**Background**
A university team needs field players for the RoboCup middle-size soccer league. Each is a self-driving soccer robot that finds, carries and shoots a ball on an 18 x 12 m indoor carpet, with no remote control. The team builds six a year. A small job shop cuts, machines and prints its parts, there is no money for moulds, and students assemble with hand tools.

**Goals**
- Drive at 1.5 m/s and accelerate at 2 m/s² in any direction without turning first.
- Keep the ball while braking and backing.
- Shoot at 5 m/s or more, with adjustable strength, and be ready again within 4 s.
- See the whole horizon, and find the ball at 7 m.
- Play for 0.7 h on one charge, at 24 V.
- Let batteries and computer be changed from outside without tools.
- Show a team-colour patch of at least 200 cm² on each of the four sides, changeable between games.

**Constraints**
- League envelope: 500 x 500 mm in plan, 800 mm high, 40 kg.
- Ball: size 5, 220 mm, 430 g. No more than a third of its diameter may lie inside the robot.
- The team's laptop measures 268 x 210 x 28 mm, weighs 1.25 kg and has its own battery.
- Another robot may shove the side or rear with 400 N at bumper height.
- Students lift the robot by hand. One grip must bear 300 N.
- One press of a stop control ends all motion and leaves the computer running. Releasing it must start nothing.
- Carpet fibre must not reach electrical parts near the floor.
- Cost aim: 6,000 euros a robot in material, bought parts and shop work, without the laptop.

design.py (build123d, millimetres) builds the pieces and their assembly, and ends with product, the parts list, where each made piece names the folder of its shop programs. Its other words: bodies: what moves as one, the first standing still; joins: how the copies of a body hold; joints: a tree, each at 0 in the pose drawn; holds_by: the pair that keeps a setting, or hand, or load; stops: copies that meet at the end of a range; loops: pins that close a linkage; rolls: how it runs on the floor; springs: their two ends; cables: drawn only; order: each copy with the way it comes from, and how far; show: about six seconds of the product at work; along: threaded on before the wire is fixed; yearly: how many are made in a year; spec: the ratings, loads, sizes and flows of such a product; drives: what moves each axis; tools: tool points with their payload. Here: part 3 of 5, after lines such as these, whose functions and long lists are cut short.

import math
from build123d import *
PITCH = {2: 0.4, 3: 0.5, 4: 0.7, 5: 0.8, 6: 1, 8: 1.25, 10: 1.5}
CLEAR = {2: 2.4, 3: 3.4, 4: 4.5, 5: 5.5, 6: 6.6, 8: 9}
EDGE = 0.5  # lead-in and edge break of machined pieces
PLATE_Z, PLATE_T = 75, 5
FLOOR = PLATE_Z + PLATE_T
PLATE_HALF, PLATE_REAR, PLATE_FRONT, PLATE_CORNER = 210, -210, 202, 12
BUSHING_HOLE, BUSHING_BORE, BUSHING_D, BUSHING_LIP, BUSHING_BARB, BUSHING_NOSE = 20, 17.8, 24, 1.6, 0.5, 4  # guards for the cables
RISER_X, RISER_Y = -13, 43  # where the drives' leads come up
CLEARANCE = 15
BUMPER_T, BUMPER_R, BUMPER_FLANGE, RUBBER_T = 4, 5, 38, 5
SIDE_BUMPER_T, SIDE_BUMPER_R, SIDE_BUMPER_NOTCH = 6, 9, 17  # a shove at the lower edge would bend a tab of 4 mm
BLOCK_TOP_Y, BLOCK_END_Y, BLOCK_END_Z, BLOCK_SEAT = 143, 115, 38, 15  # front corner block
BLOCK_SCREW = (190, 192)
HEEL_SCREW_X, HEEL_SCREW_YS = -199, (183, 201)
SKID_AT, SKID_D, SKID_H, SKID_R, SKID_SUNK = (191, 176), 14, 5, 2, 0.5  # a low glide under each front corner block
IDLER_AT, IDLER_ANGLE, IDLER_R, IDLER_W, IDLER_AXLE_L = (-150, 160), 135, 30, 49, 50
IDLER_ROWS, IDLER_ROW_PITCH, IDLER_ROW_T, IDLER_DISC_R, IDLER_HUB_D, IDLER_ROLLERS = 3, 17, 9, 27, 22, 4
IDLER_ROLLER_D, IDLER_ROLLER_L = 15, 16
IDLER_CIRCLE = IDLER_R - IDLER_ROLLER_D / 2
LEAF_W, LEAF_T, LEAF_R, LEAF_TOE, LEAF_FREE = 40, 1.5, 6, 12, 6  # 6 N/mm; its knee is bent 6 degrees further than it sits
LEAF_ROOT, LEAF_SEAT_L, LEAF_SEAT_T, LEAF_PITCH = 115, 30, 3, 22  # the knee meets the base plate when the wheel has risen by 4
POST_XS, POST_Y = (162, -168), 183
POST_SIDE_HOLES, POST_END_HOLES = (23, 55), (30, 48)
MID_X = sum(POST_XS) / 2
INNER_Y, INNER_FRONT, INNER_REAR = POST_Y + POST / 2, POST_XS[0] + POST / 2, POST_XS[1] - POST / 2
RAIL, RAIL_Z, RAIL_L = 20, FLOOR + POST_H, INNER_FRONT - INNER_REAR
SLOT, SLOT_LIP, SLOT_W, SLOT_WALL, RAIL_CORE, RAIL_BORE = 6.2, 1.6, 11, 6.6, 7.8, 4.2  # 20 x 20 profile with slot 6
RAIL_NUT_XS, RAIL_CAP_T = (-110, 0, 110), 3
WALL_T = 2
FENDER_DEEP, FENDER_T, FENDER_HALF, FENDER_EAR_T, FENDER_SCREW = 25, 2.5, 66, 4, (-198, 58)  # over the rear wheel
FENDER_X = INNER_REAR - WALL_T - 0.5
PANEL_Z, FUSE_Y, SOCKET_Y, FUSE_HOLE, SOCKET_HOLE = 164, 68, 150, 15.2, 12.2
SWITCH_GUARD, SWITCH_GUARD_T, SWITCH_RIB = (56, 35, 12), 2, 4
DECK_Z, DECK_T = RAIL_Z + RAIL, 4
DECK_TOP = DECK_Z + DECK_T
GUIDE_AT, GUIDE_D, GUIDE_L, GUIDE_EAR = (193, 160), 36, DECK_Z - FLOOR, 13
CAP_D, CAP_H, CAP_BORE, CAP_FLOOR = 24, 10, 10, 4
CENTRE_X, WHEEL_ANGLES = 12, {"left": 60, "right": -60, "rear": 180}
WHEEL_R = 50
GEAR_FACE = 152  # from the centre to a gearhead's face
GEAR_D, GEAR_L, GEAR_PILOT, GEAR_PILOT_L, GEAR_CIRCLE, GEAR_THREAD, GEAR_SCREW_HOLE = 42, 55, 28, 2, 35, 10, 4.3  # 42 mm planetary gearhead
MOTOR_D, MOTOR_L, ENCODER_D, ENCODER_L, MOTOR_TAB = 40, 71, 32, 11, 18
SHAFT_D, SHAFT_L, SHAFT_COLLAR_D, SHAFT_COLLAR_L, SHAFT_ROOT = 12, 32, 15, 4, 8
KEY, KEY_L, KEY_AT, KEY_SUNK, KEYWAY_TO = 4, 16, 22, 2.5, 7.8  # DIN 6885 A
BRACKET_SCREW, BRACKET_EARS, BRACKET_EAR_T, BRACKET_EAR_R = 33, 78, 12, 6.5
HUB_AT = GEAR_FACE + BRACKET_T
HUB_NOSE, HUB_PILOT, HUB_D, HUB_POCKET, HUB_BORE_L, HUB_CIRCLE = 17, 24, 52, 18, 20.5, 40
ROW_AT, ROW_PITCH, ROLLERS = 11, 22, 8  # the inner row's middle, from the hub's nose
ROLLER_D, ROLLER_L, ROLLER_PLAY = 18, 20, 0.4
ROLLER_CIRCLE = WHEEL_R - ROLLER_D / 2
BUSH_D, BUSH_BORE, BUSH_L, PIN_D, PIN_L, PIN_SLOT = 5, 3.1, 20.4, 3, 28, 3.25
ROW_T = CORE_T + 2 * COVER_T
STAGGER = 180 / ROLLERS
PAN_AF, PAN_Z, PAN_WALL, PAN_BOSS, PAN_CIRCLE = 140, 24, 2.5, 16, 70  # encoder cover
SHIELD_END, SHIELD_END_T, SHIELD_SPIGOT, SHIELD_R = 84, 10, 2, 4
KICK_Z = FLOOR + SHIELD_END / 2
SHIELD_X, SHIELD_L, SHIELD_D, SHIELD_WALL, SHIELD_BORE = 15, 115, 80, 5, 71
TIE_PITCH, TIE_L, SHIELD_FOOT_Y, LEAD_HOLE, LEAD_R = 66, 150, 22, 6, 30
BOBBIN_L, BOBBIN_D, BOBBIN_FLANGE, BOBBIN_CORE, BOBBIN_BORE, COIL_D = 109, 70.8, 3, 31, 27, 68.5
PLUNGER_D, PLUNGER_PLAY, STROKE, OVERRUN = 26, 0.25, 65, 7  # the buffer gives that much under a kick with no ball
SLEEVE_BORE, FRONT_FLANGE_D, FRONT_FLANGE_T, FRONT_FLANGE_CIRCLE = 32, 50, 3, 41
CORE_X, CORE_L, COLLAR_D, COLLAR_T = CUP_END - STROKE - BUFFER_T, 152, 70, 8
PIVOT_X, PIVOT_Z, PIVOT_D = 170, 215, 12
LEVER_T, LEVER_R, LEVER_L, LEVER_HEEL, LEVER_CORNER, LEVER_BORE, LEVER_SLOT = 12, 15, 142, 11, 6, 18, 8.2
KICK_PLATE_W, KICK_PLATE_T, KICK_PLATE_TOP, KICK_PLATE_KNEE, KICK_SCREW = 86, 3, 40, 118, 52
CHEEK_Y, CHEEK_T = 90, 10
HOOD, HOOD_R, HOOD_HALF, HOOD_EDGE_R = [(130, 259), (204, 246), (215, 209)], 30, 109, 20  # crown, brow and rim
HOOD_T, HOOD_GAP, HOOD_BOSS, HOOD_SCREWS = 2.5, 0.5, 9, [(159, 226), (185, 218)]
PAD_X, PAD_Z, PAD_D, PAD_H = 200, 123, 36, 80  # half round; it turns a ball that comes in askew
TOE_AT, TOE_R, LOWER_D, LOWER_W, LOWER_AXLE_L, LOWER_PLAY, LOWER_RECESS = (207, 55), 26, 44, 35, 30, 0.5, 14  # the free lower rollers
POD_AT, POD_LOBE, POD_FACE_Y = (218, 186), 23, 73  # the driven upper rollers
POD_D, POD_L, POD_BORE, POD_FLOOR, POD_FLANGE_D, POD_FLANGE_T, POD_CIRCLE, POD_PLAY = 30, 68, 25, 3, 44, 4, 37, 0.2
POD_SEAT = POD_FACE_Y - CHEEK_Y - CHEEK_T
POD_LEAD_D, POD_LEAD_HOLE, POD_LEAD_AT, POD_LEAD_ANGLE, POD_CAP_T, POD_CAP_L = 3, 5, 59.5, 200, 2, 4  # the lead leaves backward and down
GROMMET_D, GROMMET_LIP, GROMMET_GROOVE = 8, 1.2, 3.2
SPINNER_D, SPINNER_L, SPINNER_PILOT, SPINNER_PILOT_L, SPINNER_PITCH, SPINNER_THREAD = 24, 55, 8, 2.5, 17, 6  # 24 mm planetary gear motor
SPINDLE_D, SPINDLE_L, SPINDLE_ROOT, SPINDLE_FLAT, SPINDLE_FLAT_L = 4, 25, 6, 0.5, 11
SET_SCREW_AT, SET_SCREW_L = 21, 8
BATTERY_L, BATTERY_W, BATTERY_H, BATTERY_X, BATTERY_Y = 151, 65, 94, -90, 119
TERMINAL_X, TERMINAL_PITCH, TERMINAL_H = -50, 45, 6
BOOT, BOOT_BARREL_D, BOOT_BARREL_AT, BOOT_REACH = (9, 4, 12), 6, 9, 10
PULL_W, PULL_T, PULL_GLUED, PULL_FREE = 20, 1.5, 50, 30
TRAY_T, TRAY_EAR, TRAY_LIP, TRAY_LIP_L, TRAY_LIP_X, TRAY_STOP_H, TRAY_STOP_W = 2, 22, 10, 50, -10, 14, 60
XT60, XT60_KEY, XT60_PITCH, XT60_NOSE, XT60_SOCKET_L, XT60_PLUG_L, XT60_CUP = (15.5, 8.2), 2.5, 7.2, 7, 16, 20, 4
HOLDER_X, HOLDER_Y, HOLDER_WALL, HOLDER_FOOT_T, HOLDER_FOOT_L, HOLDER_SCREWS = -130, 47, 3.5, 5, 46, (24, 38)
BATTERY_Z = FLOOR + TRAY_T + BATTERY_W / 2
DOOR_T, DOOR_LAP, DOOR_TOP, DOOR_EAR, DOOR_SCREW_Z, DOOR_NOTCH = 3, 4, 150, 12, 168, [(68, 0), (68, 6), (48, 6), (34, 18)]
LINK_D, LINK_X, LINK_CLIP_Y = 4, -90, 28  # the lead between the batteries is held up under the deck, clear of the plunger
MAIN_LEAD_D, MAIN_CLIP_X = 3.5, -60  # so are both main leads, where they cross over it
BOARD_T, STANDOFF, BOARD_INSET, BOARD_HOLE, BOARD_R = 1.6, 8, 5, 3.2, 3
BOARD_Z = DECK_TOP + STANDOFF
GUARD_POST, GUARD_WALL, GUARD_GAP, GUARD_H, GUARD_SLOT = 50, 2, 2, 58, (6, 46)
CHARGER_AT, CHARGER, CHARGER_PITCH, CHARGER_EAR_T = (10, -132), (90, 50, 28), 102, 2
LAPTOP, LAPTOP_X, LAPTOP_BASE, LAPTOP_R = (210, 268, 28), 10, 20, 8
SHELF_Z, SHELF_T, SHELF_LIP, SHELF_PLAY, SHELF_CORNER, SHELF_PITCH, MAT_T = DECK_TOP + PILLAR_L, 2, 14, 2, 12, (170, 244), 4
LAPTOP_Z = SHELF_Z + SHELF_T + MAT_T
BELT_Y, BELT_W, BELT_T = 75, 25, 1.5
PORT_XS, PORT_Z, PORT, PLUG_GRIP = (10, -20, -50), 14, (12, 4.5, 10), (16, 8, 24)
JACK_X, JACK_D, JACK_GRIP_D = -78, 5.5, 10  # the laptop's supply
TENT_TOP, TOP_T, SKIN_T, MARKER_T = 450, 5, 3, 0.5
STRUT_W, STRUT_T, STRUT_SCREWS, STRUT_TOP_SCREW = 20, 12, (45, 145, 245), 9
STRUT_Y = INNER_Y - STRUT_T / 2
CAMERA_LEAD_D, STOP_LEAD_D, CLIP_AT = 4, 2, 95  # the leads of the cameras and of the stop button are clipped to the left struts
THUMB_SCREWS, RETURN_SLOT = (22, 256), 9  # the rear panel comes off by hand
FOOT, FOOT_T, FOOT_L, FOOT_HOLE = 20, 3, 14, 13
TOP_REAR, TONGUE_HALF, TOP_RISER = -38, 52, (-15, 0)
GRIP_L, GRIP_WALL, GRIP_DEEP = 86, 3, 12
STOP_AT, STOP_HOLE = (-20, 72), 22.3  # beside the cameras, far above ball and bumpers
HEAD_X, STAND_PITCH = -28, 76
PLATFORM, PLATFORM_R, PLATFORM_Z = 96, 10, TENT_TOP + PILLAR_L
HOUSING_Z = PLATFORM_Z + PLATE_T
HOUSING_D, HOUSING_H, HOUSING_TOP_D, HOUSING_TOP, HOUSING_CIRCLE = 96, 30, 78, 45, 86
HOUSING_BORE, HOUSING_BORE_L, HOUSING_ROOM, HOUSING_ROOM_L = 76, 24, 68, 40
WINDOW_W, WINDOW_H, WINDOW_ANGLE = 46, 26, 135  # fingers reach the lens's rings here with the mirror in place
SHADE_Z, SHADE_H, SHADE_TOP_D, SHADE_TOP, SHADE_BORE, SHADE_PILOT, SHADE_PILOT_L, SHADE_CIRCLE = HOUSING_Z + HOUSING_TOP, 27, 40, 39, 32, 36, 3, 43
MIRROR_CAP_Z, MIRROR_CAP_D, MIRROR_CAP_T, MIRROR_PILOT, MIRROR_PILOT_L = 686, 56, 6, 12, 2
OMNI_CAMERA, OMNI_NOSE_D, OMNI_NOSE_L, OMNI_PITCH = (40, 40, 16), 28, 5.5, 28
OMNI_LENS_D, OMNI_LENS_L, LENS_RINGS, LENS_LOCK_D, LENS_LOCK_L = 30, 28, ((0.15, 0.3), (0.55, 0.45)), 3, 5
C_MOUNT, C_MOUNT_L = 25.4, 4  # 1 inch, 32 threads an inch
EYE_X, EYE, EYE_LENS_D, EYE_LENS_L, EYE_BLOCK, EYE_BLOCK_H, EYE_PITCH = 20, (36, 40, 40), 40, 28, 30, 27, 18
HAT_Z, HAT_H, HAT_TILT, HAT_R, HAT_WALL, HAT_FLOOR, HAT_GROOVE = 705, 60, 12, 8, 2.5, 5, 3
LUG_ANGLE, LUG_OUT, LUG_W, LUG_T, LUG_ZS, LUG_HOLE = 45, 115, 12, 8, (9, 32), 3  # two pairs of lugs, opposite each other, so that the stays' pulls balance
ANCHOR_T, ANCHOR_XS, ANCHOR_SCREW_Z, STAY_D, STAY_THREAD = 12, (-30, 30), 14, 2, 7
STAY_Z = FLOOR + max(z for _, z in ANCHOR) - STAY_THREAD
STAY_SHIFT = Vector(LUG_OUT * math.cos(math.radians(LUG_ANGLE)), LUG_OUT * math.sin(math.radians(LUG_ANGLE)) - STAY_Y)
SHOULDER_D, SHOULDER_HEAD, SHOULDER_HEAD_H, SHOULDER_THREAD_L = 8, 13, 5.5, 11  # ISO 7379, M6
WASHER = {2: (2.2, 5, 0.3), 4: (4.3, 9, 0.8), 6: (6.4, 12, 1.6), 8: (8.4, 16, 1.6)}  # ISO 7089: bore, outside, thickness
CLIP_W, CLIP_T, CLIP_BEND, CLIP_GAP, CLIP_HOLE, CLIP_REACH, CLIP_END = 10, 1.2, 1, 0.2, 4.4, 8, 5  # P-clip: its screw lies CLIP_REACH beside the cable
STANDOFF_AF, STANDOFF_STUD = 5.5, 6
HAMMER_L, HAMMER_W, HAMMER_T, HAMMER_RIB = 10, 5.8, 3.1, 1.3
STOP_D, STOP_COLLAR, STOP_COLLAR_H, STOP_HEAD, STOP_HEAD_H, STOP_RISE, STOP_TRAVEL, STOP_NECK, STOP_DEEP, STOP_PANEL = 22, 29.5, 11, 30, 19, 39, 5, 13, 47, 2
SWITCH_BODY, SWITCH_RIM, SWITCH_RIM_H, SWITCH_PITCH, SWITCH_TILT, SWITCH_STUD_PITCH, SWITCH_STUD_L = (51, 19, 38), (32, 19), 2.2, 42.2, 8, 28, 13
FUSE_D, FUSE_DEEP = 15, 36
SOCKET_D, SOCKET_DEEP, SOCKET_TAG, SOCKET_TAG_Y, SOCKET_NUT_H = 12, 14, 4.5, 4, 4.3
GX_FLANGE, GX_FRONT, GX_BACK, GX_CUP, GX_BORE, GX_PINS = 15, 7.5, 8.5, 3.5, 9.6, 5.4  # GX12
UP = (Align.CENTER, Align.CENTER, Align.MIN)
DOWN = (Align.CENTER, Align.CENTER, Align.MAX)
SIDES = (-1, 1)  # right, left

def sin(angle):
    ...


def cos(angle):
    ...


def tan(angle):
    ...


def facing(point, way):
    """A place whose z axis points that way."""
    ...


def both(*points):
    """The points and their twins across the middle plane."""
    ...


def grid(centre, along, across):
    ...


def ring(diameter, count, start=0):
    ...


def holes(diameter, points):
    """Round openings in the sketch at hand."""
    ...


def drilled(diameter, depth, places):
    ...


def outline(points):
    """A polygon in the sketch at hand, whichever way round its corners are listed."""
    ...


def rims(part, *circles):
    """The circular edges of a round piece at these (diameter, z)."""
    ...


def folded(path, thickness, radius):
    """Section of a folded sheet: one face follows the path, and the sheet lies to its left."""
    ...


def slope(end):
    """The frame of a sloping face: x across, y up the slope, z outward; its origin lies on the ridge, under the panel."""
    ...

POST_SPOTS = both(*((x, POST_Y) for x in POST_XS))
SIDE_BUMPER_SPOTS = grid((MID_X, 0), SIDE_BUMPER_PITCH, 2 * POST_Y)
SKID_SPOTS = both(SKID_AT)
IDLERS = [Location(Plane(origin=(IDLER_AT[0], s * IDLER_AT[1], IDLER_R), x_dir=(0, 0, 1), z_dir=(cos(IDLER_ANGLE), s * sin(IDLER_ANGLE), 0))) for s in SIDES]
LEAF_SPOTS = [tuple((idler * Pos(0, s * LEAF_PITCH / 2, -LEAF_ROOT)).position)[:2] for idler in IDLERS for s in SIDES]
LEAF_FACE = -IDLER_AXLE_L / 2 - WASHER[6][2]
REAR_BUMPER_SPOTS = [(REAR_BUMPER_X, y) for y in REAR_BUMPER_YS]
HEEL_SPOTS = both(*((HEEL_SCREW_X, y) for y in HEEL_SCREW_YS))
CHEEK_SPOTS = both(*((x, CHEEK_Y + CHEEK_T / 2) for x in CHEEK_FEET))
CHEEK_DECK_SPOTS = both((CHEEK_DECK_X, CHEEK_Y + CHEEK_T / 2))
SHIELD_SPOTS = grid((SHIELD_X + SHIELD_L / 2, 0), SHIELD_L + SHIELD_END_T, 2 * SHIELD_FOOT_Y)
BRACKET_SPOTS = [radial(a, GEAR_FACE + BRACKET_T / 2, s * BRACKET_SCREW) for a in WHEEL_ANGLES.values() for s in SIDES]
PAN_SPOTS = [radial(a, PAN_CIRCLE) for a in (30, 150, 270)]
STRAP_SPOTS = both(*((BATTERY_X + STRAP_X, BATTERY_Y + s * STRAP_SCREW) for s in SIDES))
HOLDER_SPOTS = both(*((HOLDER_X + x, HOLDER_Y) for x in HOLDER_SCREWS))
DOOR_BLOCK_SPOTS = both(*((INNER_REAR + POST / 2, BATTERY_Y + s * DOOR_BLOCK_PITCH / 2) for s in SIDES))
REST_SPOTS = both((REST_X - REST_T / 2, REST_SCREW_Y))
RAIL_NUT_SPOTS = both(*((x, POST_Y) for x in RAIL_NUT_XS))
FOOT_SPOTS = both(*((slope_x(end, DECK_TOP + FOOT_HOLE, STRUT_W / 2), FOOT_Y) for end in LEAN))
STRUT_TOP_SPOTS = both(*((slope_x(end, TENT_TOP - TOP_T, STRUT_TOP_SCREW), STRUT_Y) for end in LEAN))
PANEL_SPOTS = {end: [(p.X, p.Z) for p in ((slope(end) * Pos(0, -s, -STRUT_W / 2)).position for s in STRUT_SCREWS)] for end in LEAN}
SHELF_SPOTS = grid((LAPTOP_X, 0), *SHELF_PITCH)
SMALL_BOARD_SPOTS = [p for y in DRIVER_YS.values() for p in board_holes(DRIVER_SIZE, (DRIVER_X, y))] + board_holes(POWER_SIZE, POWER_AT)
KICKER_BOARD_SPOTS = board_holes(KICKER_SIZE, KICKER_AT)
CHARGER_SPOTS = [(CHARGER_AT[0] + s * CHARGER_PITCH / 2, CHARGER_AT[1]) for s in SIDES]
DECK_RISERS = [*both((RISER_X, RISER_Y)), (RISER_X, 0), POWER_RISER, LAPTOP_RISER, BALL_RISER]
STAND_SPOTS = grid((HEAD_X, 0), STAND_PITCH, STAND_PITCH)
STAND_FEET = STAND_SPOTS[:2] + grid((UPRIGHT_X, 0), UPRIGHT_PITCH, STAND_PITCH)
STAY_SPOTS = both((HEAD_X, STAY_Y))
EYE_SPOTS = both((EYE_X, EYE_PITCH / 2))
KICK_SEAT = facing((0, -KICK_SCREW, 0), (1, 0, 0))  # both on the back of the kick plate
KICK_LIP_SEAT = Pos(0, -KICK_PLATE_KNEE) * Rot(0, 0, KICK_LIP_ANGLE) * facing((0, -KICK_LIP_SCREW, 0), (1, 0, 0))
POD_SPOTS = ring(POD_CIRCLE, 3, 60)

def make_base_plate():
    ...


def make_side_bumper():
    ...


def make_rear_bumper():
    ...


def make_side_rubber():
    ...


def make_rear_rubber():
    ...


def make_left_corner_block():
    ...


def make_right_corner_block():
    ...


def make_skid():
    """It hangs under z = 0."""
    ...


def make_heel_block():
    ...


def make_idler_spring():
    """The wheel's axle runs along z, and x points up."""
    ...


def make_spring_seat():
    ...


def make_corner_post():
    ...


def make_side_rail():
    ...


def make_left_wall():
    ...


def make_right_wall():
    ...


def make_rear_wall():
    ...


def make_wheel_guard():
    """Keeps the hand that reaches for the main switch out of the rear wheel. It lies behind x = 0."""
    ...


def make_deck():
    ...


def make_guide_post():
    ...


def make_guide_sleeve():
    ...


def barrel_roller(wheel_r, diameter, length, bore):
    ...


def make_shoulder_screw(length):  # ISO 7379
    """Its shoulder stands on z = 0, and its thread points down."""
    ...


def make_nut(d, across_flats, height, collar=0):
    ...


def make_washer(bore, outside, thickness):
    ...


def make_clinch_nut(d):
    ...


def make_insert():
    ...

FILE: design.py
def make_p_clip(d):
    """The cable runs along y above the origin."""
    r, bend = (d + CLIP_T) / 2, CLIP_BEND + CLIP_T / 2
    middle, upper, screw = r + CLIP_T / 2, 1.5 * CLIP_T + CLIP_GAP, d / 2 + CLIP_REACH
    fall = math.degrees(math.asin((middle - upper - bend) / (r + bend)))
    knee, end = (r + bend) * cos(fall), screw + CLIP_END
    with BuildPart() as clip:
        with BuildLine(Plane.XZ) as band:
            Line((end, CLIP_T / 2), (0, CLIP_T / 2))
            CenterArc((0, middle), r, -90, -270 - fall)
            CenterArc((knee, upper + bend), bend, 180 - fall, 90 + fall)
            Line((knee, upper), (end, upper))
        with BuildSketch(Plane(origin=(end, 0, CLIP_T / 2), x_dir=(0, 1, 0), z_dir=(-1, 0, 0))):
            Rectangle(CLIP_W, CLIP_T)
        sweep(path=band.line)
        drilled(CLIP_HOLE, 3 * CLIP_T, [(screw, 0, 3 * CLIP_T)])
        fillet(clip.edges().filter_by(Axis.Z).group_by(Axis.X)[-1], 0.4 * CLIP_W)
    return clip.part


def make_rod(d, length):
    with BuildPart() as rod:
        Cylinder(d / 2, length, align=DOWN)
        chamfer(rod.edges().filter_by(GeomType.CIRCLE), 0.6)
    return rod.part


def make_standoff(length):
    relief = 1.5 * PITCH[3]
    with BuildPart() as standoff:
        Cylinder(0.59 * STANDOFF_AF, length, align=UP)
        chamfer(standoff.edges().filter_by(GeomType.CIRCLE), 0.08 * STANDOFF_AF)
        with BuildSketch():
            RegularPolygon(STANDOFF_AF / 2, 6, major_radius=False, rotation=30)
        extrude(amount=length, mode=Mode.INTERSECT)
        drilled(3, STANDOFF_STUD, [(0, 0, length)])
        Cylinder(1.5 - 0.65 * PITCH[3], relief, align=DOWN)
        with Locations((0, 0, -relief)):
            Cylinder(1.5, STANDOFF_STUD - relief, align=DOWN)
        chamfer(standoff.edges().group_by(Axis.Z)[0], 0.6 * PITCH[3])
    return standoff.part


def make_hammer_nut():
    with BuildPart() as nut:
        Box(HAMMER_W, HAMMER_L, HAMMER_T, align=DOWN)
        chamfer(nut.edges().filter_by(Axis.X).group_by(Axis.Z)[0], 1)
        Box(HAMMER_W, HAMMER_W, HAMMER_RIB, align=UP)
        Cylinder(2, 4 * HAMMER_T, mode=Mode.SUBTRACT)
    return nut.part


def make_rail_cap():
    with BuildPart() as cap:
        with BuildSketch():
            RectangleRounded(RAIL, RAIL, 1.5)
        extrude(amount=RAIL_CAP_T)
        Cylinder(RAIL_BORE / 2 + 0.04, 6, align=DOWN)
    return cap.part


def make_snap_bushing(panel):
    r, length = BUSHING_HOLE / 2 - 0.1, panel + BUSHING_NOSE
    with BuildPart() as bushing:
        with BuildSketch(Plane.XZ):
            outline([(BUSHING_BORE / 2, BUSHING_LIP), (BUSHING_D / 2, BUSHING_LIP), (BUSHING_D / 2, 0), (r, 0), (r, -panel), (r + BUSHING_BARB, -panel),
                     (r + BUSHING_BARB, -panel - 0.5), (r - 0.3, -length), (BUSHING_BORE / 2, -length)])
        revolve(axis=Axis.Z)
        fillet(rims(bushing, (BUSHING_BORE, BUSHING_LIP), (BUSHING_D, BUSHING_LIP)), 1)
        with PolarLocations(0, 4, start_angle=22.5, angular_range=180):
            Box(BUSHING_D, 1.5, length, align=DOWN, mode=Mode.SUBTRACT)  # slits between the fingers
    return bushing.part


def make_bearing_inner(bore, split, width):
    return make_washer(bore, split, width)


def make_bearing_outer(split, outside, width):
    with BuildPart() as bearing:
        add(make_washer(split + 0.1, outside, width))
        chamfer(rims(bearing, (outside, 0), (outside, width)), 0.3)
    return bearing.part


def make_gearhead():
    with BuildPart() as gearhead:
        Cylinder(GEAR_D / 2, GEAR_L, align=DOWN)
        chamfer(gearhead.edges().filter_by(GeomType.CIRCLE), 0.4)
        with BuildSketch(Plane.XY.offset(-GEAR_THREAD - 5), Plane.XY.offset(8 - GEAR_L)):
            Circle(GEAR_D / 2)
            Circle(GEAR_D / 2 - 0.3, mode=Mode.SUBTRACT)
        extrude(amount=0.5, mode=Mode.SUBTRACT)  # joints of bearing flange, ring gear and motor flange
        Cylinder(GEAR_PILOT / 2 - 0.02, GEAR_PILOT_L, align=UP)
        drilled(4, GEAR_THREAD, ring(GEAR_CIRCLE, 4, 45))
        drilled(SHAFT_COLLAR_D + 0.1, SHAFT_ROOT + GEAR_PILOT_L, [(0, 0, GEAR_PILOT_L)])
    return gearhead.part


def make_motor():
    end = -GEAR_L - MOTOR_L
    with BuildPart() as motor:
        with Locations((0, 0, end)):
            Cylinder(MOTOR_D / 2, MOTOR_L, align=UP)
        chamfer(rims(motor, (MOTOR_D, end)), 0.6)
        with Locations(*((0, s * MOTOR_TAB, end) for s in SIDES)):
            Box(2.8, 0.5, 5, align=DOWN)  # terminals
    return motor.part


def make_encoder():
    with BuildPart() as encoder:
        with Locations((0, 0, -GEAR_L - MOTOR_L)):
            Cylinder(ENCODER_D / 2, ENCODER_L, align=DOWN)
        fillet(encoder.edges().group_by(Axis.Z)[0], 1.5)
    return encoder.part


def make_gear_shaft():
    with BuildPart() as shaft:
        with Locations((0, 0, SHAFT_COLLAR_L)):
            Cylinder(SHAFT_COLLAR_D / 2, SHAFT_COLLAR_L + SHAFT_ROOT, align=DOWN)
        Cylinder(SHAFT_D / 2, SHAFT_L, align=UP)
        chamfer(rims(shaft, (SHAFT_D, SHAFT_L)), EDGE)
        with BuildSketch(Plane(origin=(SHAFT_D / 2 - KEY_SUNK, 0, KEY_AT), x_dir=(0, 0, 1), z_dir=(1, 0, 0))):
            SlotOverall(KEY_L, KEY)
        extrude(amount=KEY, mode=Mode.SUBTRACT)
        drilled(4, GEAR_THREAD, [(0, 0, SHAFT_L)])
    return shaft.part


def make_key():
    with BuildPart() as key:
        with BuildSketch():
            SlotOverall(KEY_L, KEY)
        extrude(amount=KEY)
        chamfer(key.faces().sort_by(Axis.Z)[0].edges() + key.faces().sort_by(Axis.Z)[-1].edges(), 0.2)
    return key.part


def idler_rows():
    return [Pos(0, 0, (k - 1) * IDLER_ROW_PITCH) * Rot(0, 0, (k - 1) * 360 / IDLER_ROLLERS / IDLER_ROWS) for k in range(IDLER_ROWS)]


def idler_pins():
    return [row * Rot(0, 0, 360 * k / IDLER_ROLLERS) * Pos(IDLER_CIRCLE, 0, 0) * Rot(90, 0, 0) for row in idler_rows() for k in range(IDLER_ROLLERS)]


def make_idler_wheel():
    with BuildPart() as wheel:
        with BuildSketch(*(Plane(row) for row in idler_rows())):
            Circle(IDLER_DISC_R)
            with PolarLocations(IDLER_CIRCLE, IDLER_ROLLERS):
                Rectangle(IDLER_ROLLER_D + 3 * ROLLER_PLAY, IDLER_ROLLER_L + 2 * ROLLER_PLAY, mode=Mode.SUBTRACT)
        extrude(amount=IDLER_ROW_T / 2, both=True)
        Cylinder(IDLER_HUB_D / 2, IDLER_W)
        with Locations(*idler_pins()):
            Cylinder(PIN_D / 2, IDLER_ROLLER_L + 4 * ROLLER_PLAY)
        Cylinder(SHOULDER_D / 2 + 0.05, IDLER_W, mode=Mode.SUBTRACT)
    return wheel.part


def make_idler_roller():
    return barrel_roller(IDLER_R, IDLER_ROLLER_D, IDLER_ROLLER_L, PIN_D + 0.2)

def make_ball_motor():
    with BuildPart() as motor:
        Cylinder(SPINNER_D / 2, SPINNER_L, align=DOWN)
        chamfer(motor.edges().filter_by(GeomType.CIRCLE), 0.4)
        Cylinder(SPINNER_PILOT / 2, SPINNER_PILOT_L, align=UP)
        with Locations(*((6, s * 2, -SPINNER_L) for s in SIDES)):
            Box(2, 0.4, 4, align=DOWN)  # terminals
        drilled(3, SPINNER_THREAD, ring(SPINNER_PITCH, 2, 90))
        drilled(SPINDLE_D + 0.05, SPINDLE_ROOT + SPINNER_PILOT_L, [(0, 0, SPINNER_PILOT_L)])
    return motor.part


def make_ball_motor_shaft():
    with BuildPart() as shaft:
        with Locations((0, 0, SPINDLE_L)):
            Cylinder(SPINDLE_D / 2, SPINDLE_L + SPINDLE_ROOT, align=DOWN)
        chamfer(rims(shaft, (SPINDLE_D, SPINDLE_L)), 0.3)
        with Locations((SPINDLE_D / 2, 0, SPINDLE_L)):
            Box(2 * SPINDLE_FLAT, SPINDLE_D, SPINDLE_FLAT_L, align=DOWN, mode=Mode.SUBTRACT)
    return shaft.part


def make_pod_cap():
    with BuildPart() as cap:
        Cylinder(POD_D / 2, POD_CAP_T, align=DOWN)
        fillet(rims(cap, (POD_D, -POD_CAP_T)), 1.5)
        Cylinder(POD_BORE / 2 + 0.04, POD_CAP_L, align=UP)
        drilled(POD_BORE - 3, POD_CAP_L, [(0, 0, POD_CAP_L)])
    return cap.part


def make_pod_grommet():
    """Its outer lip stands on z = 0."""
    with BuildPart() as grommet:
        with Locations((0, 0, GROMMET_LIP / 2), (0, 0, -GROMMET_GROOVE - GROMMET_LIP / 2)):
            Cylinder(GROMMET_D / 2, GROMMET_LIP)
        Cylinder(POD_LEAD_HOLE / 2, GROMMET_GROOVE, align=DOWN)
        fillet(rims(grommet, (GROMMET_D, GROMMET_LIP), (GROMMET_D, -GROMMET_GROOVE - GROMMET_LIP)), 1)
        drilled(POD_LEAD_D, GROMMET_GROOVE + 2 * GROMMET_LIP, [(0, 0, GROMMET_LIP)])
    return grommet.part


def make_cheek_pad():
    """It is stuck on by its flat side, z = 0."""
    with BuildPart() as pad:
        with BuildSketch(Plane.XZ):
            Circle(PAD_D / 2)
            Rectangle(PAD_D, PAD_D, align=(Align.CENTER, Align.MAX), mode=Mode.SUBTRACT)
        extrude(amount=PAD_H / 2, both=True)
    return pad.part


def make_coil():
    return make_washer(BOBBIN_CORE, COIL_D, BOBBIN_L - 2 * BOBBIN_FLANGE)


def make_battery():
    with BuildPart() as battery:
        with BuildSketch():
            RectangleRounded(BATTERY_L, BATTERY_W, 2)
        extrude(amount=BATTERY_H)
        with Locations(*((TERMINAL_X, s * TERMINAL_PITCH / 2, BATTERY_H) for s in SIDES)):
            Box(6.3, 0.8, TERMINAL_H, align=UP)  # blade terminals, plus toward +y
    return battery.part


def make_terminal_boot():
    """An insulated flag receptacle on a blade; its lead leaves toward -x."""
    with BuildPart() as boot:
        Box(*BOOT, align=UP)
        with Locations(facing((BOOT[0] / 2, 0, BOOT_BARREL_AT), (1, 0, 0))):
            Cylinder(BOOT_BARREL_D / 2, BOOT[0] / 2 + BOOT_REACH, align=DOWN)
        Box(6.3, 0.76, TERMINAL_H, align=UP, mode=Mode.SUBTRACT)  # held by its springs
    return boot.part


def make_pull_tab():
    """Stuck on between the terminals; its free end lies across the battery's back."""
    with BuildPart() as tab:
        with BuildSketch(Plane.XZ):
            add(folded([(0, -PULL_FREE), (0, 0), (PULL_GLUED, 0)], PULL_T, 0.1))
        extrude(amount=PULL_W / 2, both=True)
    return tab.part


def xt60_section(inset=0):
    """Two corners are cut, so that it mates one way only."""
    with BuildSketch(mode=Mode.PRIVATE) as section:
        Rectangle(*(size - 2 * inset for size in XT60))
        chamfer(section.vertices().group_by(Axis.X)[0], XT60_KEY - inset / 2)
    return section.sketch


def make_battery_socket():
    with BuildPart() as socket:
        extrude(xt60_section(), amount=-XT60_SOCKET_L)
        extrude(xt60_section(1), amount=-XT60_NOSE, mode=Mode.SUBTRACT)
        with Locations(*((s * XT60_PITCH / 2, 0, -XT60_SOCKET_L) for s in SIDES)):
            Cylinder(LINK_D / 2, XT60_CUP, align=DOWN)
    return socket.part


def make_battery_plug():
    with BuildPart() as plug:
        extrude(xt60_section(), amount=XT60_PLUG_L)
        extrude(xt60_section(0.98), amount=-XT60_NOSE)  # held by the socket's split pins
    return plug.part


def make_grip():
    """A rounded trim on the edge of a hand-hold, which lies at x = 0."""
    with BuildPart() as grip:
        with BuildSketch(Plane.XZ) as section:
            with Locations(((GRIP_WALL - GRIP_DEEP) / 2, 0)):
                Rectangle(GRIP_DEEP + GRIP_WALL, TOP_T + 2 * GRIP_WALL)
            fillet(section.vertices().group_by(Axis.X)[-1], TOP_T)
            Rectangle(GRIP_DEEP, TOP_T, align=(Align.MAX, Align.CENTER), mode=Mode.SUBTRACT)
        extrude(amount=GRIP_L / 2, both=True)
    return grip.part


def make_charger():
    with BuildPart() as charger:
        Box(*CHARGER, align=UP)
        fillet(charger.edges().filter_by(Axis.X).group_by(Axis.Z)[-1], 3)
        with BuildSketch():
            RectangleRounded(CHARGER_PITCH + 10, CHARGER[1] - 10, 3)
            holes(CLEAR[3], [(s * CHARGER_PITCH / 2, 0) for s in SIDES])
        extrude(amount=CHARGER_EAR_T)
        with Locations((CHARGER[0] / 4, 0, CHARGER[2])):
            with GridLocations(0, 6, 1, 7):
                Box(CHARGER[0] / 2, 3, 6, mode=Mode.SUBTRACT)  # fins
    return charger.part


def make_stop_body():
    with BuildPart() as body:
        Cylinder(STOP_COLLAR / 2, STOP_COLLAR_H, align=UP)
        fillet(body.edges().group_by(Axis.Z)[-1], 1.2)
        Cylinder(STOP_D / 2, STOP_NECK, align=DOWN)
        drilled(18.3, STOP_TRAVEL + 1, [(0, 0, STOP_COLLAR_H)])
    return body.part


def make_stop_head():
    with BuildPart() as head:
        with Locations((0, 0, STOP_RISE)):
            Cylinder(STOP_HEAD / 2, STOP_HEAD_H, align=DOWN)
        fillet(head.edges().group_by(Axis.Z)[-1], STOP_HEAD_H / 2)
        fillet(head.edges().group_by(Axis.Z)[0], 1.5)
        with Locations((0, 0, STOP_COLLAR_H - 1)):
            Cylinder(9, STOP_HEAD_H, align=UP)
    return head.part


def make_stop_nut():
    with BuildPart() as nut:
        with BuildSketch(Plane.XY.offset(-STOP_PANEL)):
            Circle(29 / 2)
            holes(3, ring(29, 12))
            Circle(STOP_D / 2, mode=Mode.SUBTRACT)
        extrude(amount=-6)
    return nut.part


def make_stop_contacts():
    with BuildPart() as contacts:
        with Locations((0, 0, -STOP_NECK)):
            Box(STOP_COLLAR, STOP_COLLAR, 6, align=DOWN)
            Box(10, 38, STOP_DEEP - STOP_NECK, align=DOWN)
        drilled(6.5, 1, [facing((0, s * 14, -STOP_DEEP), (0, 0, -1)) for s in SIDES])  # terminal screws
    return contacts.part


def make_switch_housing():
    """It is screwed on behind the wall, whose outside is z = 0."""
    along, across = SWITCH_RIM
    with BuildPart() as housing:
        with Locations((0, 0, -WALL_T)):
            Box(*SWITCH_BODY, align=DOWN)
            Box(along, across, WALL_T + SWITCH_RIM_H, align=UP)
        chamfer(housing.faces().sort_by(Axis.Z)[-1].edges(), 0.5)
        with Locations((0, 0, -5.6)):
            Box(along - 2.3, across - 1.7, SWITCH_BODY[2], align=UP, mode=Mode.SUBTRACT)
        with Locations(Pos(0, 0, SWITCH_RIM_H / 2) * Rot(90, 0, 0)):
            Cylinder(0.65, across - 0.8, mode=Mode.SUBTRACT)
        drilled(3, 6, [(s * SWITCH_PITCH / 2, 0, -WALL_T) for s in SIDES])
        with Locations(*((s * SWITCH_STUD_PITCH / 2, 0, -WALL_T - SWITCH_BODY[2]) for s in SIDES)):
            Cylinder(2.5, SWITCH_STUD_L, align=DOWN)  # M5 studs
            Cylinder(4.5, SWITCH_STUD_L / 2, align=DOWN)  # their nuts and ring lugs
    return housing.part


def make_switch_rocker():
    """In the off position."""
    r, vee = SWITCH_RIM[0] / 2 - 1.3, 1.4
    with BuildPart() as level:
        with BuildSketch(Plane.XZ):
            Circle(r)
            Polygon((0, vee), (r, vee + r * tan(SWITCH_TILT)), (r, -2), (-r, -2), (-r, vee + r * tan(SWITCH_TILT)), align=None, mode=Mode.INTERSECT)
        extrude(amount=SWITCH_RIM[1] / 2 - 1, both=True)
        Cylinder(0.6, SWITCH_RIM[1] - 0.9, rotation=(90, 0, 0))
        on, off = (Plane(Pos(s * 0.55 * r, 0, vee + 0.55 * r * tan(SWITCH_TILT)) * Rot(0, -s * SWITCH_TILT, 0)) for s in (1, -1))
        with BuildSketch(on):
            Rectangle(0.4 * r, 0.6)
        extrude(amount=-0.2, mode=Mode.SUBTRACT)
        with BuildSketch(off):
            Circle(0.2 * r)
            Circle(0.2 * r - 0.5, mode=Mode.SUBTRACT)
        extrude(amount=-0.2, mode=Mode.SUBTRACT)
    with BuildPart() as rocker:
        with Locations(Pos(0, 0, SWITCH_RIM_H / 2) * Rot(0, -SWITCH_TILT, 0)):
            add(level.part)
    return rocker.part


def make_fuse_holder():
    with BuildPart() as holder:
        Cylinder(9, 3, align=UP)
        Cylinder(7, 13, align=UP)  # cap
        chamfer(holder.edges().group_by(Axis.Z)[-1], 1)
        Cylinder(FUSE_D / 2, 12, align=DOWN)
        Cylinder(6, FUSE_DEEP, align=DOWN)
        with Locations((0, 0, -FUSE_DEEP), (0, -5.5, 8 - FUSE_DEEP)):
            Box(4.8, 2, 6, align=DOWN)  # terminals
    return holder.part


def make_socket_body():
    with BuildPart() as body:
        Cylinder(SOCKET_D / 2, SOCKET_DEEP, align=DOWN)
        Box(SOCKET_D, SOCKET_D - 1, 2 * SOCKET_DEEP, mode=Mode.INTERSECT)
        Cylinder(6.9, 2, align=UP)
        chamfer(body.edges().group_by(Axis.Z)[-1], 0.5)
        drilled(6.3, 10, [(0, 0, 2)])
    return body.part


def make_socket_contacts():
    with BuildPart() as contacts:
        with Locations((0, 0, -8)):
            Cylinder(2.45 / 2, 9, align=UP)
        fillet(contacts.edges().group_by(Axis.Z)[-1], 0.735)
        with Locations(*((0, y, -SOCKET_DEEP) for y in (-SOCKET_TAG_Y, 0, SOCKET_TAG_Y))):
            Box(2.2, 0.4, SOCKET_TAG, align=DOWN)
        with Locations(Pos(0, 0, -SOCKET_DEEP - 0.65 * SOCKET_TAG) * Rot(90, 0, 0)):
            Cylinder(0.616, SOCKET_D, mode=Mode.SUBTRACT)
    return contacts.part


def make_socket_nut():
    with BuildPart() as nut:
        with BuildSketch(Plane.XY.offset(-WALL_T)):
            RegularPolygon(7, 6, major_radius=False, rotation=30)
            Circle(SOCKET_D / 2 + 0.02, mode=Mode.SUBTRACT)
        extrude(amount=-SOCKET_NUT_H)
    return nut.part


def make_laptop_socket():
    """It goes in from behind the wall, whose outside is z = 0."""
    with BuildPart() as socket:
        with Locations((0, 0, -GX_BACK)):
            Cylinder(SOCKET_D / 2, GX_BACK + GX_FRONT, align=UP)
        with Locations((0, 0, -WALL_T)):
            Cylinder(GX_FLANGE / 2, 2, align=DOWN)
        chamfer(rims(socket, (SOCKET_D, GX_FRONT)), 0.4)
        drilled(GX_BORE, GX_FRONT + 1, [(0, 0, GX_FRONT)])
        with Locations(*((0, s * GX_PINS / 2, GX_FRONT - 2) for s in SIDES)):
            Cylinder(0.5, GX_FRONT - 2 + GX_BACK + GX_CUP, align=DOWN)
    return socket.part


def make_laptop():
    with BuildPart() as laptop:
        with BuildSketch():
            RectangleRounded(*LAPTOP[:2], LAPTOP_R)
        extrude(amount=LAPTOP[2])
        fillet(laptop.edges().group_by(Axis.Z)[-1], 3)
        with BuildSketch(Plane.XY.offset(LAPTOP_BASE)):
            RectangleRounded(*LAPTOP[:2], LAPTOP_R)
            RectangleRounded(LAPTOP[0] - 4, LAPTOP[1] - 4, LAPTOP_R - 2, mode=Mode.SUBTRACT)
        extrude(amount=1, mode=Mode.SUBTRACT)  # under the shut lid
        with Locations(*(Pos(x - LAPTOP_X, LAPTOP[1] / 2, PORT_Z) * Rot(-90, 0, 0) for x in PORT_XS)):
            Box(*PORT, align=DOWN, mode=Mode.SUBTRACT)
        drilled(JACK_D, PORT[2], [facing((JACK_X - LAPTOP_X, LAPTOP[1] / 2, PORT_Z), (0, 1, 0))])
    return laptop.part


def make_plug():
    with BuildPart() as plug:
        Box(*PLUG_GRIP, align=UP)
        fillet(plug.edges().filter_by(Axis.Z), 2.5)
        Box(PORT[0], PORT[1] + 0.06, PORT[2], align=DOWN)  # held by the socket's springs
    return plug.part


def make_laptop_plug():
    with BuildPart() as plug:
        Cylinder(JACK_GRIP_D / 2, PLUG_GRIP[2], align=UP)
        fillet(plug.edges().group_by(Axis.Z)[-1], 2)
        Cylinder(JACK_D / 2 + 0.03, PORT[2], align=DOWN)  # held by the socket's spring
    return plug.part


def make_laptop_belt():
    along, high = LAPTOP[0] + 2 * (SHELF_PLAY + SHELF_T), LAPTOP_Z + LAPTOP[2] - SHELF_Z
    with BuildPart() as belt:
        with BuildSketch(Plane.XZ):
            with Locations((0, high / 2)):
                RectangleRounded(along + 2 * BELT_T, high + 2 * BELT_T, 2 * SHELF_T + BELT_T)
                RectangleRounded(along, high, 2 * SHELF_T, mode=Mode.SUBTRACT)
        extrude(amount=BELT_W / 2, both=True)
    return belt.part


def make_omni_camera():
    """It hangs under the platform, whose underside is z = 0."""
    with BuildPart() as camera:
        Box(*OMNI_CAMERA, align=DOWN)
        fillet(camera.edges().filter_by(Axis.Z), 3)
        Cylinder(OMNI_NOSE_D / 2 - 0.02, OMNI_NOSE_L, align=UP)
        drilled(C_MOUNT, C_MOUNT_L + 2, [(0, 0, OMNI_NOSE_L)])
        drilled(3, 6, grid((0, 0), OMNI_PITCH, OMNI_PITCH))
        with Locations((-OMNI_CAMERA[0] / 2, 0, -OMNI_CAMERA[2] / 2)):
            Box(2 * PORT[2], *PORT[:2], mode=Mode.SUBTRACT)
    return camera.part


def lens(diameter, length):
    with BuildPart() as barrel:
        Cylinder(diameter / 2 - 2, length, align=UP)
        for start, share in LENS_RINGS:  # iris and focus rings
            with Locations((0, 0, start * length)):
                Cylinder(diameter / 2, share * length, align=UP)
        Cylinder(C_MOUNT / 2, C_MOUNT_L, align=DOWN)
        drilled(diameter - 6, 3, [(0, 0, length)])
        with Locations((0, 0, length - 3)):
            Cone(diameter / 2 - 5, diameter / 5, 1.5, align=UP)  # front glass
    return barrel.part


def make_omni_lens():
    with BuildPart() as barrel:
        add(lens(OMNI_LENS_D, OMNI_LENS_L))
        with Locations(*(facing((0, 0, (start + 0.1) * OMNI_LENS_L), (cos(WINDOW_ANGLE), sin(WINDOW_ANGLE), 0)) for start, _ in LENS_RINGS)):
            Cylinder(LENS_LOCK_D / 2, OMNI_LENS_D / 2 + LENS_LOCK_L, align=UP)  # a screw turns and locks each ring
    return barrel.part


def make_front_camera():
    with BuildPart() as camera:
        Box(*EYE)
        fillet(camera.edges().filter_by(Axis.X), 3)
        drilled(C_MOUNT, C_MOUNT_L + 2, [facing((EYE[0] / 2, 0, 0), (1, 0, 0))])
        drilled(4, 10, [facing((0, y, -EYE[2] / 2), (0, 0, -1)) for _, y in EYE_SPOTS])
    return camera.part


def make_front_lens():
    return lens(EYE_LENS_D, EYE_LENS_L)


# Places


def from_above(spots, z):
    return [Pos(x, y, z) for x, y in spots]


def from_below(spots, z):
    return [Pos(x, y, z) * Rot(180, 0, 0) for x, y in spots]


def on_kicker(x, way=1):
    """A place on the plunger's axis, its y axis up."""
    return Location(Plane(origin=(x, 0, KICK_Z), x_dir=(0, way, 0), z_dir=(way, 0, 0)))


def on_sides(y, thickness, z=0, x=0):
    """Places for a flat piece that is drawn as seen from the right, y from the middle on both sides."""
    return [Pos(x, at, z) * Rot(90, 0, 0) for at in (-y, y + thickness)]


def on_rear_wall(y, z):
    """Its z axis points out of the wall, its x axis down."""
    return Location(Plane(origin=(INNER_REAR - WALL_T, y, z), x_dir=(0, 0, -1), z_dir=(-1, 0, 0)))


def on_left_strut(end, lead):
    """The place of a clip for two such leads, on the strut's inner face."""
    inward = 1 if end == "rear" else -1
    return Pos(0, STRUT_Y, 0) * slope(end) * Location(Plane(origin=(inward * STRUT_T / 2, -CLIP_AT, -STRUT_W / 2 - lead - CLIP_REACH), x_dir=(0, 0, 1), z_dir=(inward, 0, 0)))


def axis_of(place):
    return [round(v, 5) for v in Plane(place).z_dir]


def point_of(place):
    return [round(v, 3) for v in place.position]


DRIVES = [Location(Plane(origin=(CENTRE_X, 0, WHEEL_R), x_dir=(0, 0, -1), z_dir=(cos(a), sin(a), 0))) for a in WHEEL_ANGLES.values()]
GEARS = [drive * Pos(0, 0, GEAR_FACE) for drive in DRIVES]
HUBS = [drive * Pos(0, 0, HUB_AT) for drive in DRIVES]
ROWS = [hub * row for hub in HUBS for row in (Pos(0, 0, ROW_AT), Pos(0, 0, ROW_AT + ROW_PITCH) * Rot(0, 0, STAGGER) * Rot(180, 0, 0))]
ROLLER_PLACES = [row * Rot(0, 0, 2 * STAGGER * k) * Pos(ROLLER_CIRCLE, 0, 0) * Rot(90, 0, 0) for row in ROWS for k in range(ROLLERS)]
LEVER = Pos(PIVOT_X, 0, PIVOT_Z) * Rot(90, 0, 0)
IDLER_PINS = [idler * p for idler in IDLERS for p in idler_pins()]
PODS = [Location(Plane(origin=(POD_AT[0], s * POD_FACE_Y, POD_AT[1]), x_dir=(cos(POD_LEAD_ANGLE), 0, sin(POD_LEAD_ANGLE)), z_dir=(0, -s, 0))) for s in SIDES]
SET_SCREWS = [pod * facing((SPINDLE_D / 2 - SPINDLE_FLAT + SET_SCREW_L, 0, SET_SCREW_AT), (1, 0, 0)) for pod in PODS]
GROMMETS = [pod * facing((POD_D / 2, 0, -POD_LEAD_AT), (1, 0, 0)) for pod in PODS]
TOES = [facing((TOE_AT[0], s * CHEEK_Y, TOE_AT[1]), (0, -s, 0)) for s in SIDES]
SIDE_BUMPERS = [Pos(MID_X, s * PLATE_HALF, PLATE_Z) * Rot(0, 0, 90 - 90 * s) for s in SIDES]
REAR_BUMPER = Pos(PLATE_REAR, 0, PLATE_Z) * Rot(0, 0, 90)
RUBBER = Pos(0, RUBBER_T, (FLOOR + CLEARANCE) / 2 - PLATE_Z) * Rot(90, 0, 0)
BATTERY_SPOTS = both((BATTERY_X, BATTERY_Y))
BATTERIES = [Pos(BATTERY_X, s * (BATTERY_Y + BATTERY_H / 2), BATTERY_Z) * Rot(90 * s, 0, 0) for s in SIDES]
BOOTS = [battery * Pos(TERMINAL_X, s * TERMINAL_PITCH / 2, BATTERY_H) for battery in BATTERIES for s in SIDES]
PACK_SOCKETS = [Location(Plane(origin=(HOLDER_X, s * HOLDER_Y, BATTERY_Z), x_dir=(0, 0, s), z_dir=(-1, 0, 0))) for s in SIDES]  # plus lies toward +x
DOORS = [Location(Plane(origin=(INNER_REAR - WALL_T - DOOR_T * (s > 0), 0, 0), x_dir=(0, s, 0), z_dir=(s, 0, 0))) for s in SIDES]
THUMBS = [on_rear_wall(s * BATTERY_Y, DOOR_SCREW_Z) * Pos(0, 0, DOOR_T) for s in SIDES] + [slope("rear") * Pos(s * STRUT_Y, -down, SKIN_T) for s in SIDES for down in THUMB_SCREWS]
STOP, SWITCH = Pos(*STOP_AT, TENT_TOP), on_rear_wall(0, PANEL_Z) * Rot(0, 0, 90)
SOCKET, LAPTOP_SOCKET = (on_rear_wall(s * SOCKET_Y, PANEL_Z) for s in SIDES)
CHARGE_FUSE, FUSE = (on_rear_wall(s * FUSE_Y, PANEL_Z) * Rot(0, 0, 180) for s in SIDES)
ROCKER = SWITCH * Pos(0, 0, SWITCH_RIM_H / 2) * Rot(0, 2 * SWITCH_TILT, 0)  # switched on
PANEL_NUT = Pos(0, 0, -WALL_T) * Rot(180, 0, 30)
HAT = Pos(HEAD_X, 0, HAT_Z)
OMNI = Pos(HEAD_X, 0, PLATFORM_Z)
OMNI_PLUG = OMNI * Location(Plane(origin=(-OMNI_CAMERA[0] / 2, 0, -OMNI_CAMERA[2] / 2), x_dir=(0, 1, 0), z_dir=(-1, 0, 0)))
SHIELD_FRONT, SHIELD_REAR = SHIELD_X + SHIELD_L + SHIELD_END_T, SHIELD_X - SHIELD_END_T
TIES = grid((0, 0), TIE_PITCH, TIE_PITCH)
STAYS = [Pos(x, y, STAY_Z) * Rot(0, 0, math.degrees(math.atan2(STAY_SHIFT.Y, STAY_SHIFT.X)) + 180 * (y < 0)) for x, y in STAY_SPOTS]
LUG_SPOTS = [(HEAD_X + x, y) for x, y in ring(2 * LUG_OUT, 2, LUG_ANGLE + 180)]
KICK_PLATE = LEVER * Pos(LEVER_R, 0, 0)
FORK_SIDES = [Pos(PIVOT_X, s * PLUNGER_D / 2, KICK_Z) * Rot(-90 * s, 0, 0) for s in SIDES]
CROSS_PIN = FORK_SIDES[1] * Pos(0, 0, WASHER[8][2])
*LINK_CLIPS, MAIN_CLIP = from_below([*both((LINK_X, LINK_CLIP_Y)), (MAIN_CLIP_X, 0)], DECK_Z)
CAMERA_CLIP, STOP_CLIP = on_left_strut("rear", CAMERA_LEAD_D), on_left_strut("front", STOP_LEAD_D)
CLIP_SEATS = [clip * Pos(r + CLIP_REACH, 0, 2 * CLIP_T + CLIP_GAP) for clip, r in (*((p, LINK_D / 2) for p in LINK_CLIPS), (MAIN_CLIP, MAIN_LEAD_D), (CAMERA_CLIP, CAMERA_LEAD_D), (STOP_CLIP, STOP_LEAD_D))]

# Every screw, by what it holds: its size and its places. Those in tapped metal go in with medium thread-locking compound
SCREWS = {
    "brackets": ("Cap screw M5x20", from_below(BRACKET_SPOTS, PLATE_Z - BRACKET_EAR_T)),
    "cheeks": ("Cap screw M5x16", from_below(CHEEK_SPOTS, PLATE_Z)),
    "guide caps": ("Cap screw M5x16", from_above(both(GUIDE_AT), DECK_TOP + CAP_FLOOR)),
    "platform": ("Cap screw M5x16", from_above(STAND_SPOTS, HOUSING_Z)),
    "posts": ("Cap screw M5x20", from_below(POST_SPOTS, PLATE_Z - SIDE_BUMPER_T)),
    "corner blocks": ("Cap screw M5x20", from_below(both(BLOCK_SCREW), PLATE_Z - BLOCK_SEAT)),
    "guide posts": ("Cap screw M5x30", from_below(both(GUIDE_AT), PLATE_Z - BLOCK_SEAT)),
    "shield": ("Cap screw M6x16", from_below(SHIELD_SPOTS, PLATE_Z)),
    "skids": ("Countersunk screw M4x10", from_below(SKID_SPOTS, CLEARANCE - SKID_H + SKID_SUNK)),
    "battery straps": ("Cap screw M4x10", from_above(STRAP_SPOTS, FLOOR + 2 * TRAY_T)),
    "plunger rest": ("Cap screw M6x16", from_below(REST_SPOTS, PLATE_Z)),
    "encoder cover": ("Cap screw M4x55", from_below(PAN_SPOTS, PAN_Z)),
    "hubs": ("Cap screw M4x10", [hub * Pos(0, 0, HUB_BORE_L + 1.2) for hub in HUBS]),
    "gearheads": ("Cap screw M4x20", [hub * Pos(*p) for hub in HUBS for p in ring(GEAR_CIRCLE, 4, 45)]),
    "front camera": ("Cap screw M4x40", from_below(EYE_SPOTS, TENT_TOP - TOP_T)),
    "lens shade": ("Cap screw M3x10", [Pos(HEAD_X, 0, 0) * p for p in from_below(ring(SHADE_CIRCLE, 3), HOUSING_Z + HOUSING_ROOM_L)]),
    "omni camera": ("Cap screw M3x10", from_above(grid((HEAD_X, 0), OMNI_PITCH, OMNI_PITCH), HOUSING_Z)),
    "needle": ("Cap screw M3x30", [Pos(HEAD_X, 0, MIRROR_CAP_Z + MIRROR_CAP_T)]),
    "boards": ("Button screw M3x6", from_above(SMALL_BOARD_SPOTS, BOARD_Z + BOARD_T)),
    "guard": ("Button screw M3x6", from_above(KICKER_BOARD_SPOTS, BOARD_Z + BOARD_T + GUARD_POST + GUARD_WALL)),
    "charger": ("Button screw M3x6", from_above(CHARGER_SPOTS, DECK_TOP + CHARGER_EAR_T)),
    "hood": ("Button screw M3x16", [facing((x, s * HOOD_HALF, z), (0, s, 0)) for x, z in HOOD_SCREWS for s in SIDES]),
    "pods": ("Cap screw M3x10", [pod * p for pod in PODS for p in from_below(POD_SPOTS, POD_SEAT - POD_FLANGE_T)]),
    "ball motors": ("Countersunk screw M3x8", [pod * p for pod in PODS for p in from_above(ring(SPINNER_PITCH, 2, 90), POD_FLOOR)]),
    "front bush": ("Button screw M3x8", [on_kicker(SHIELD_FRONT + FRONT_FLANGE_T) * Pos(*p) for p in ring(FRONT_FLANGE_CIRCLE, 2)]),
    "main switch": ("Button screw M3x8", [SWITCH * Pos(s * SWITCH_PITCH / 2, 0, SWITCH_GUARD_T) for s in SIDES]),
    "clips": ("Button screw M4x8", [seat * Pos(0, 0, WASHER[4][2]) for seat in CLIP_SEATS]),
    "wheel guard": ("Button screw M4x8", from_above(both(FENDER_SCREW), FLOOR + FENDER_EAR_T)),
    "deck": ("Button screw M4x8", from_above(RAIL_NUT_SPOTS, DECK_TOP)),
    "heels": ("Button screw M4x10", from_above(HEEL_SPOTS, FLOOR)),
    "socket holders": ("Button screw M4x10", from_above(HOLDER_SPOTS, FLOOR + HOLDER_FOOT_T)),
    "door blocks": ("Button screw M4x10", from_above(DOOR_BLOCK_SPOTS, DECK_TOP)),
    "deck on cheeks": ("Button screw M4x10", from_above(CHEEK_DECK_SPOTS, DECK_TOP)),
    "side walls": ("Button screw M4x10", [facing((x, s * (INNER_Y + WALL_T), FLOOR + z), (0, s, 0)) for s in SIDES for x in POST_XS for z in POST_SIDE_HOLES]),
    "wall returns": ("Button screw M4x10", [facing((INNER_FRONT + WALL_T, s * POST_Y, FLOOR + z), (1, 0, 0)) for s in SIDES for z in POST_END_HOLES]),
    "rear wall": ("Button screw M4x10", [on_rear_wall(s * POST_Y, FLOOR + z) for s in SIDES for z in POST_END_HOLES]),
    "anchors": ("Button screw M4x10", [facing((x, s * INNER_Y, FLOOR + ANCHOR_SCREW_Z), (0, -s, 0)) for s in SIDES for x in ANCHOR_XS]),
    "feet": ("Button screw M4x10", from_above(FOOT_SPOTS, DECK_TOP + FOOT_T)),
    "struts": ("Button screw M4x12", [facing((x, math.copysign(INNER_Y - STRUT_T - FOOT_T, y), DECK_TOP + FOOT_HOLE), (0, -y, 0)) for x, y in FOOT_SPOTS]),
    "kick plate": ("Button screw M4x12", [KICK_PLATE * KICK_SEAT * Pos(0, 0, KICK_PLATE_T)]),
    "kick lip": ("Countersunk screw M4x10", [KICK_PLATE * KICK_LIP_SEAT * Pos(0, 0, KICK_PLATE_T)]),
    "front panel": ("Button screw M4x14", [facing((x, s * (INNER_Y + 2 * SKIN_T), z), (0, s, 0)) for s in SIDES for x, z in PANEL_SPOTS["front"]]),
    "gables": ("Button screw M4x12", [facing((x, s * (INNER_Y + SKIN_T), z), (0, s, 0)) for s in SIDES for x, z in PANEL_SPOTS["rear"]]),
    "housing": ("Button screw M4x12", [Pos(HEAD_X, 0, 0) * p for p in from_below(ring(HOUSING_CIRCLE, 4), PLATFORM_Z)]),
    "wheel rows": ("Button screw M4x12", [row * p for row in ROWS for p in from_below(ring(HUB_CIRCLE, 4, STAGGER / 2), -ROW_T / 2)]),

    "top plate": ("Button screw M4x14", from_above(STRUT_TOP_SPOTS, TENT_TOP)),
    "side bumpers": ("Button screw M5x16", from_above(SIDE_BUMPER_SPOTS, FLOOR)),
    "rear bumper": ("Countersunk screw M5x12", from_above(REAR_BUMPER_SPOTS, FLOOR)),
    "idler springs": ("Countersunk screw M5x20", from_above(LEAF_SPOTS, FLOOR)),
    "shelf pillars": ("Button screw M5x12", from_below(SHELF_SPOTS, DECK_Z)),
    "shelf": ("Button screw M5x12", from_above(SHELF_SPOTS, SHELF_Z + SHELF_T)),
    "stand": ("Button screw M5x16", from_below(STAND_FEET, TENT_TOP - TOP_T)),
    "lever shaft": ("Button screw M6x20", [facing((PIVOT_X, s * (CHEEK_Y + CHEEK_T), PIVOT_Z), (0, s, 0)) for s in SIDES]),
    "rails": ("Countersunk screw M5x35", from_above(POST_SPOTS, DECK_TOP)),
    "collar": ("Countersunk screw M8x20", [on_kicker(CORE_X - COLLAR_T, -1)]),
}


def seats(size):
    return [place for name, places in SCREWS.values() if name == size for place in places]


def screws(use):
    """The names of the copies that serve there."""
    size, places = SCREWS[use]
    before = sum(len(p) for name, p in list(SCREWS.values())[:list(SCREWS).index(use)] if name == size)
    return many(size, len(places), before + 1)


def many(piece, count, first=1):
    return [f"{piece}-{k}" for k in range(first, first + count)]


def copies(piece, places):
    return [place * piece for place in places]


if __name__ == "__main__":
    assembly = Compound(children=[
        Pos(0, 0, PLATE_Z) * make_base_plate(),  # Base plate-1
        *copies(make_side_bumper(), SIDE_BUMPERS),  # Side bumper
        *copies(make_side_rubber(), [p * RUBBER for p in SIDE_BUMPERS]),  # Side rubber
        REAR_BUMPER * make_rear_bumper(),  # Rear bumper-1
        REAR_BUMPER * RUBBER * make_rear_rubber(),  # Rear rubber-1
        *copies(make_clinch_nut(5), from_below(SIDE_BUMPER_SPOTS, PLATE_Z - SIDE_BUMPER_T) + from_below(REAR_BUMPER_SPOTS, PLATE_Z - BUMPER_T) + from_above(BRACKET_SPOTS, FLOOR)),  # Clinch nut M5
        Pos(0, 0, 0) * make_left_corner_block(),  # Left corner block-1
        Pos(0, 0, 0) * make_right_corner_block(),  # Right corner block-1
        *copies(make_heel_block(), from_above(both((0, sum(HEEL_SCREW_YS) / 2)), 0)),  # Heel block
        *copies(make_insert(), from_above(HEEL_SPOTS, PLATE_Z) + from_below(SKID_SPOTS, CLEARANCE)),  # Insert M4
        *copies(make_skid(), from_above(SKID_SPOTS, CLEARANCE)),  # Skid
        *copies(make_spring_seat(), [idler * Pos(PLATE_Z - LEAF_SEAT_T - IDLER_R, 0, -LEAF_ROOT) * Rot(0, 90, 0) for idler in IDLERS]),  # Spring seat
        *copies(make_idler_spring(), IDLERS),  # Idler spring
        *copies(make_shoulder_screw(IDLER_AXLE_L), [idler * Pos(0, 0, -IDLER_AXLE_L / 2) for idler in IDLERS]),  # Idler axle
        *copies(make_washer(*WASHER[6]), [idler * Pos(0, 0, LEAF_FACE) for idler in IDLERS]),  # Idler washer
        *copies(make_nut(6, 10, 5.2, 1.8), [idler * Pos(0, 0, LEAF_FACE - LEAF_T) * Rot(180, 0, 0) for idler in IDLERS]),  # Lock nut M6
        *copies(make_idler_wheel(), IDLERS),  # Idler wheel
        *copies(make_idler_roller(), IDLER_PINS),  # Idler roller
        *copies(make_corner_post(), from_above(POST_SPOTS, FLOOR)),  # Corner post
        *copies(make_side_rail(), from_above(both((MID_X, POST_Y)), RAIL_Z + RAIL / 2)),  # Side rail
        *copies(make_rail_cap(), [Pos(INNER_FRONT, s * POST_Y, RAIL_Z + RAIL / 2) * Rot(0, 90, 0) for s in SIDES]),  # Rail cap
        *copies(make_hammer_nut(), from_above(RAIL_NUT_SPOTS, DECK_Z - SLOT_LIP)),  # Hammer nut
        Pos(0, 0, FLOOR) * make_left_wall(),  # Left wall-1
        Pos(0, 0, FLOOR) * make_right_wall(),  # Right wall-1
        Pos(INNER_REAR, 0, 0) * make_rear_wall(),  # Rear wall-1
        Pos(FENDER_X, 0, 0) * make_wheel_guard(),  # Wheel guard-1
        Pos(0, 0, DECK_Z) * make_deck(),  # Deck-1
        *copies(make_clinch_nut(4), from_below(FOOT_SPOTS, DECK_Z)),  # Clinch nut M4
        *copies(make_snap_bushing(DECK_T), from_above(DECK_RISERS, DECK_TOP)),  # Deck bushing
        *copies(make_snap_bushing(PLATE_T), from_above(both((RISER_X, RISER_Y)), FLOOR) + from_above([TOP_RISER], TENT_TOP)),  # Plate bushing
        *copies(make_guide_post(), from_above(both(GUIDE_AT), FLOOR)),  # Guide post
        *copies(make_guide_sleeve(), from_above(both(GUIDE_AT), FLOOR)),  # Guide sleeve
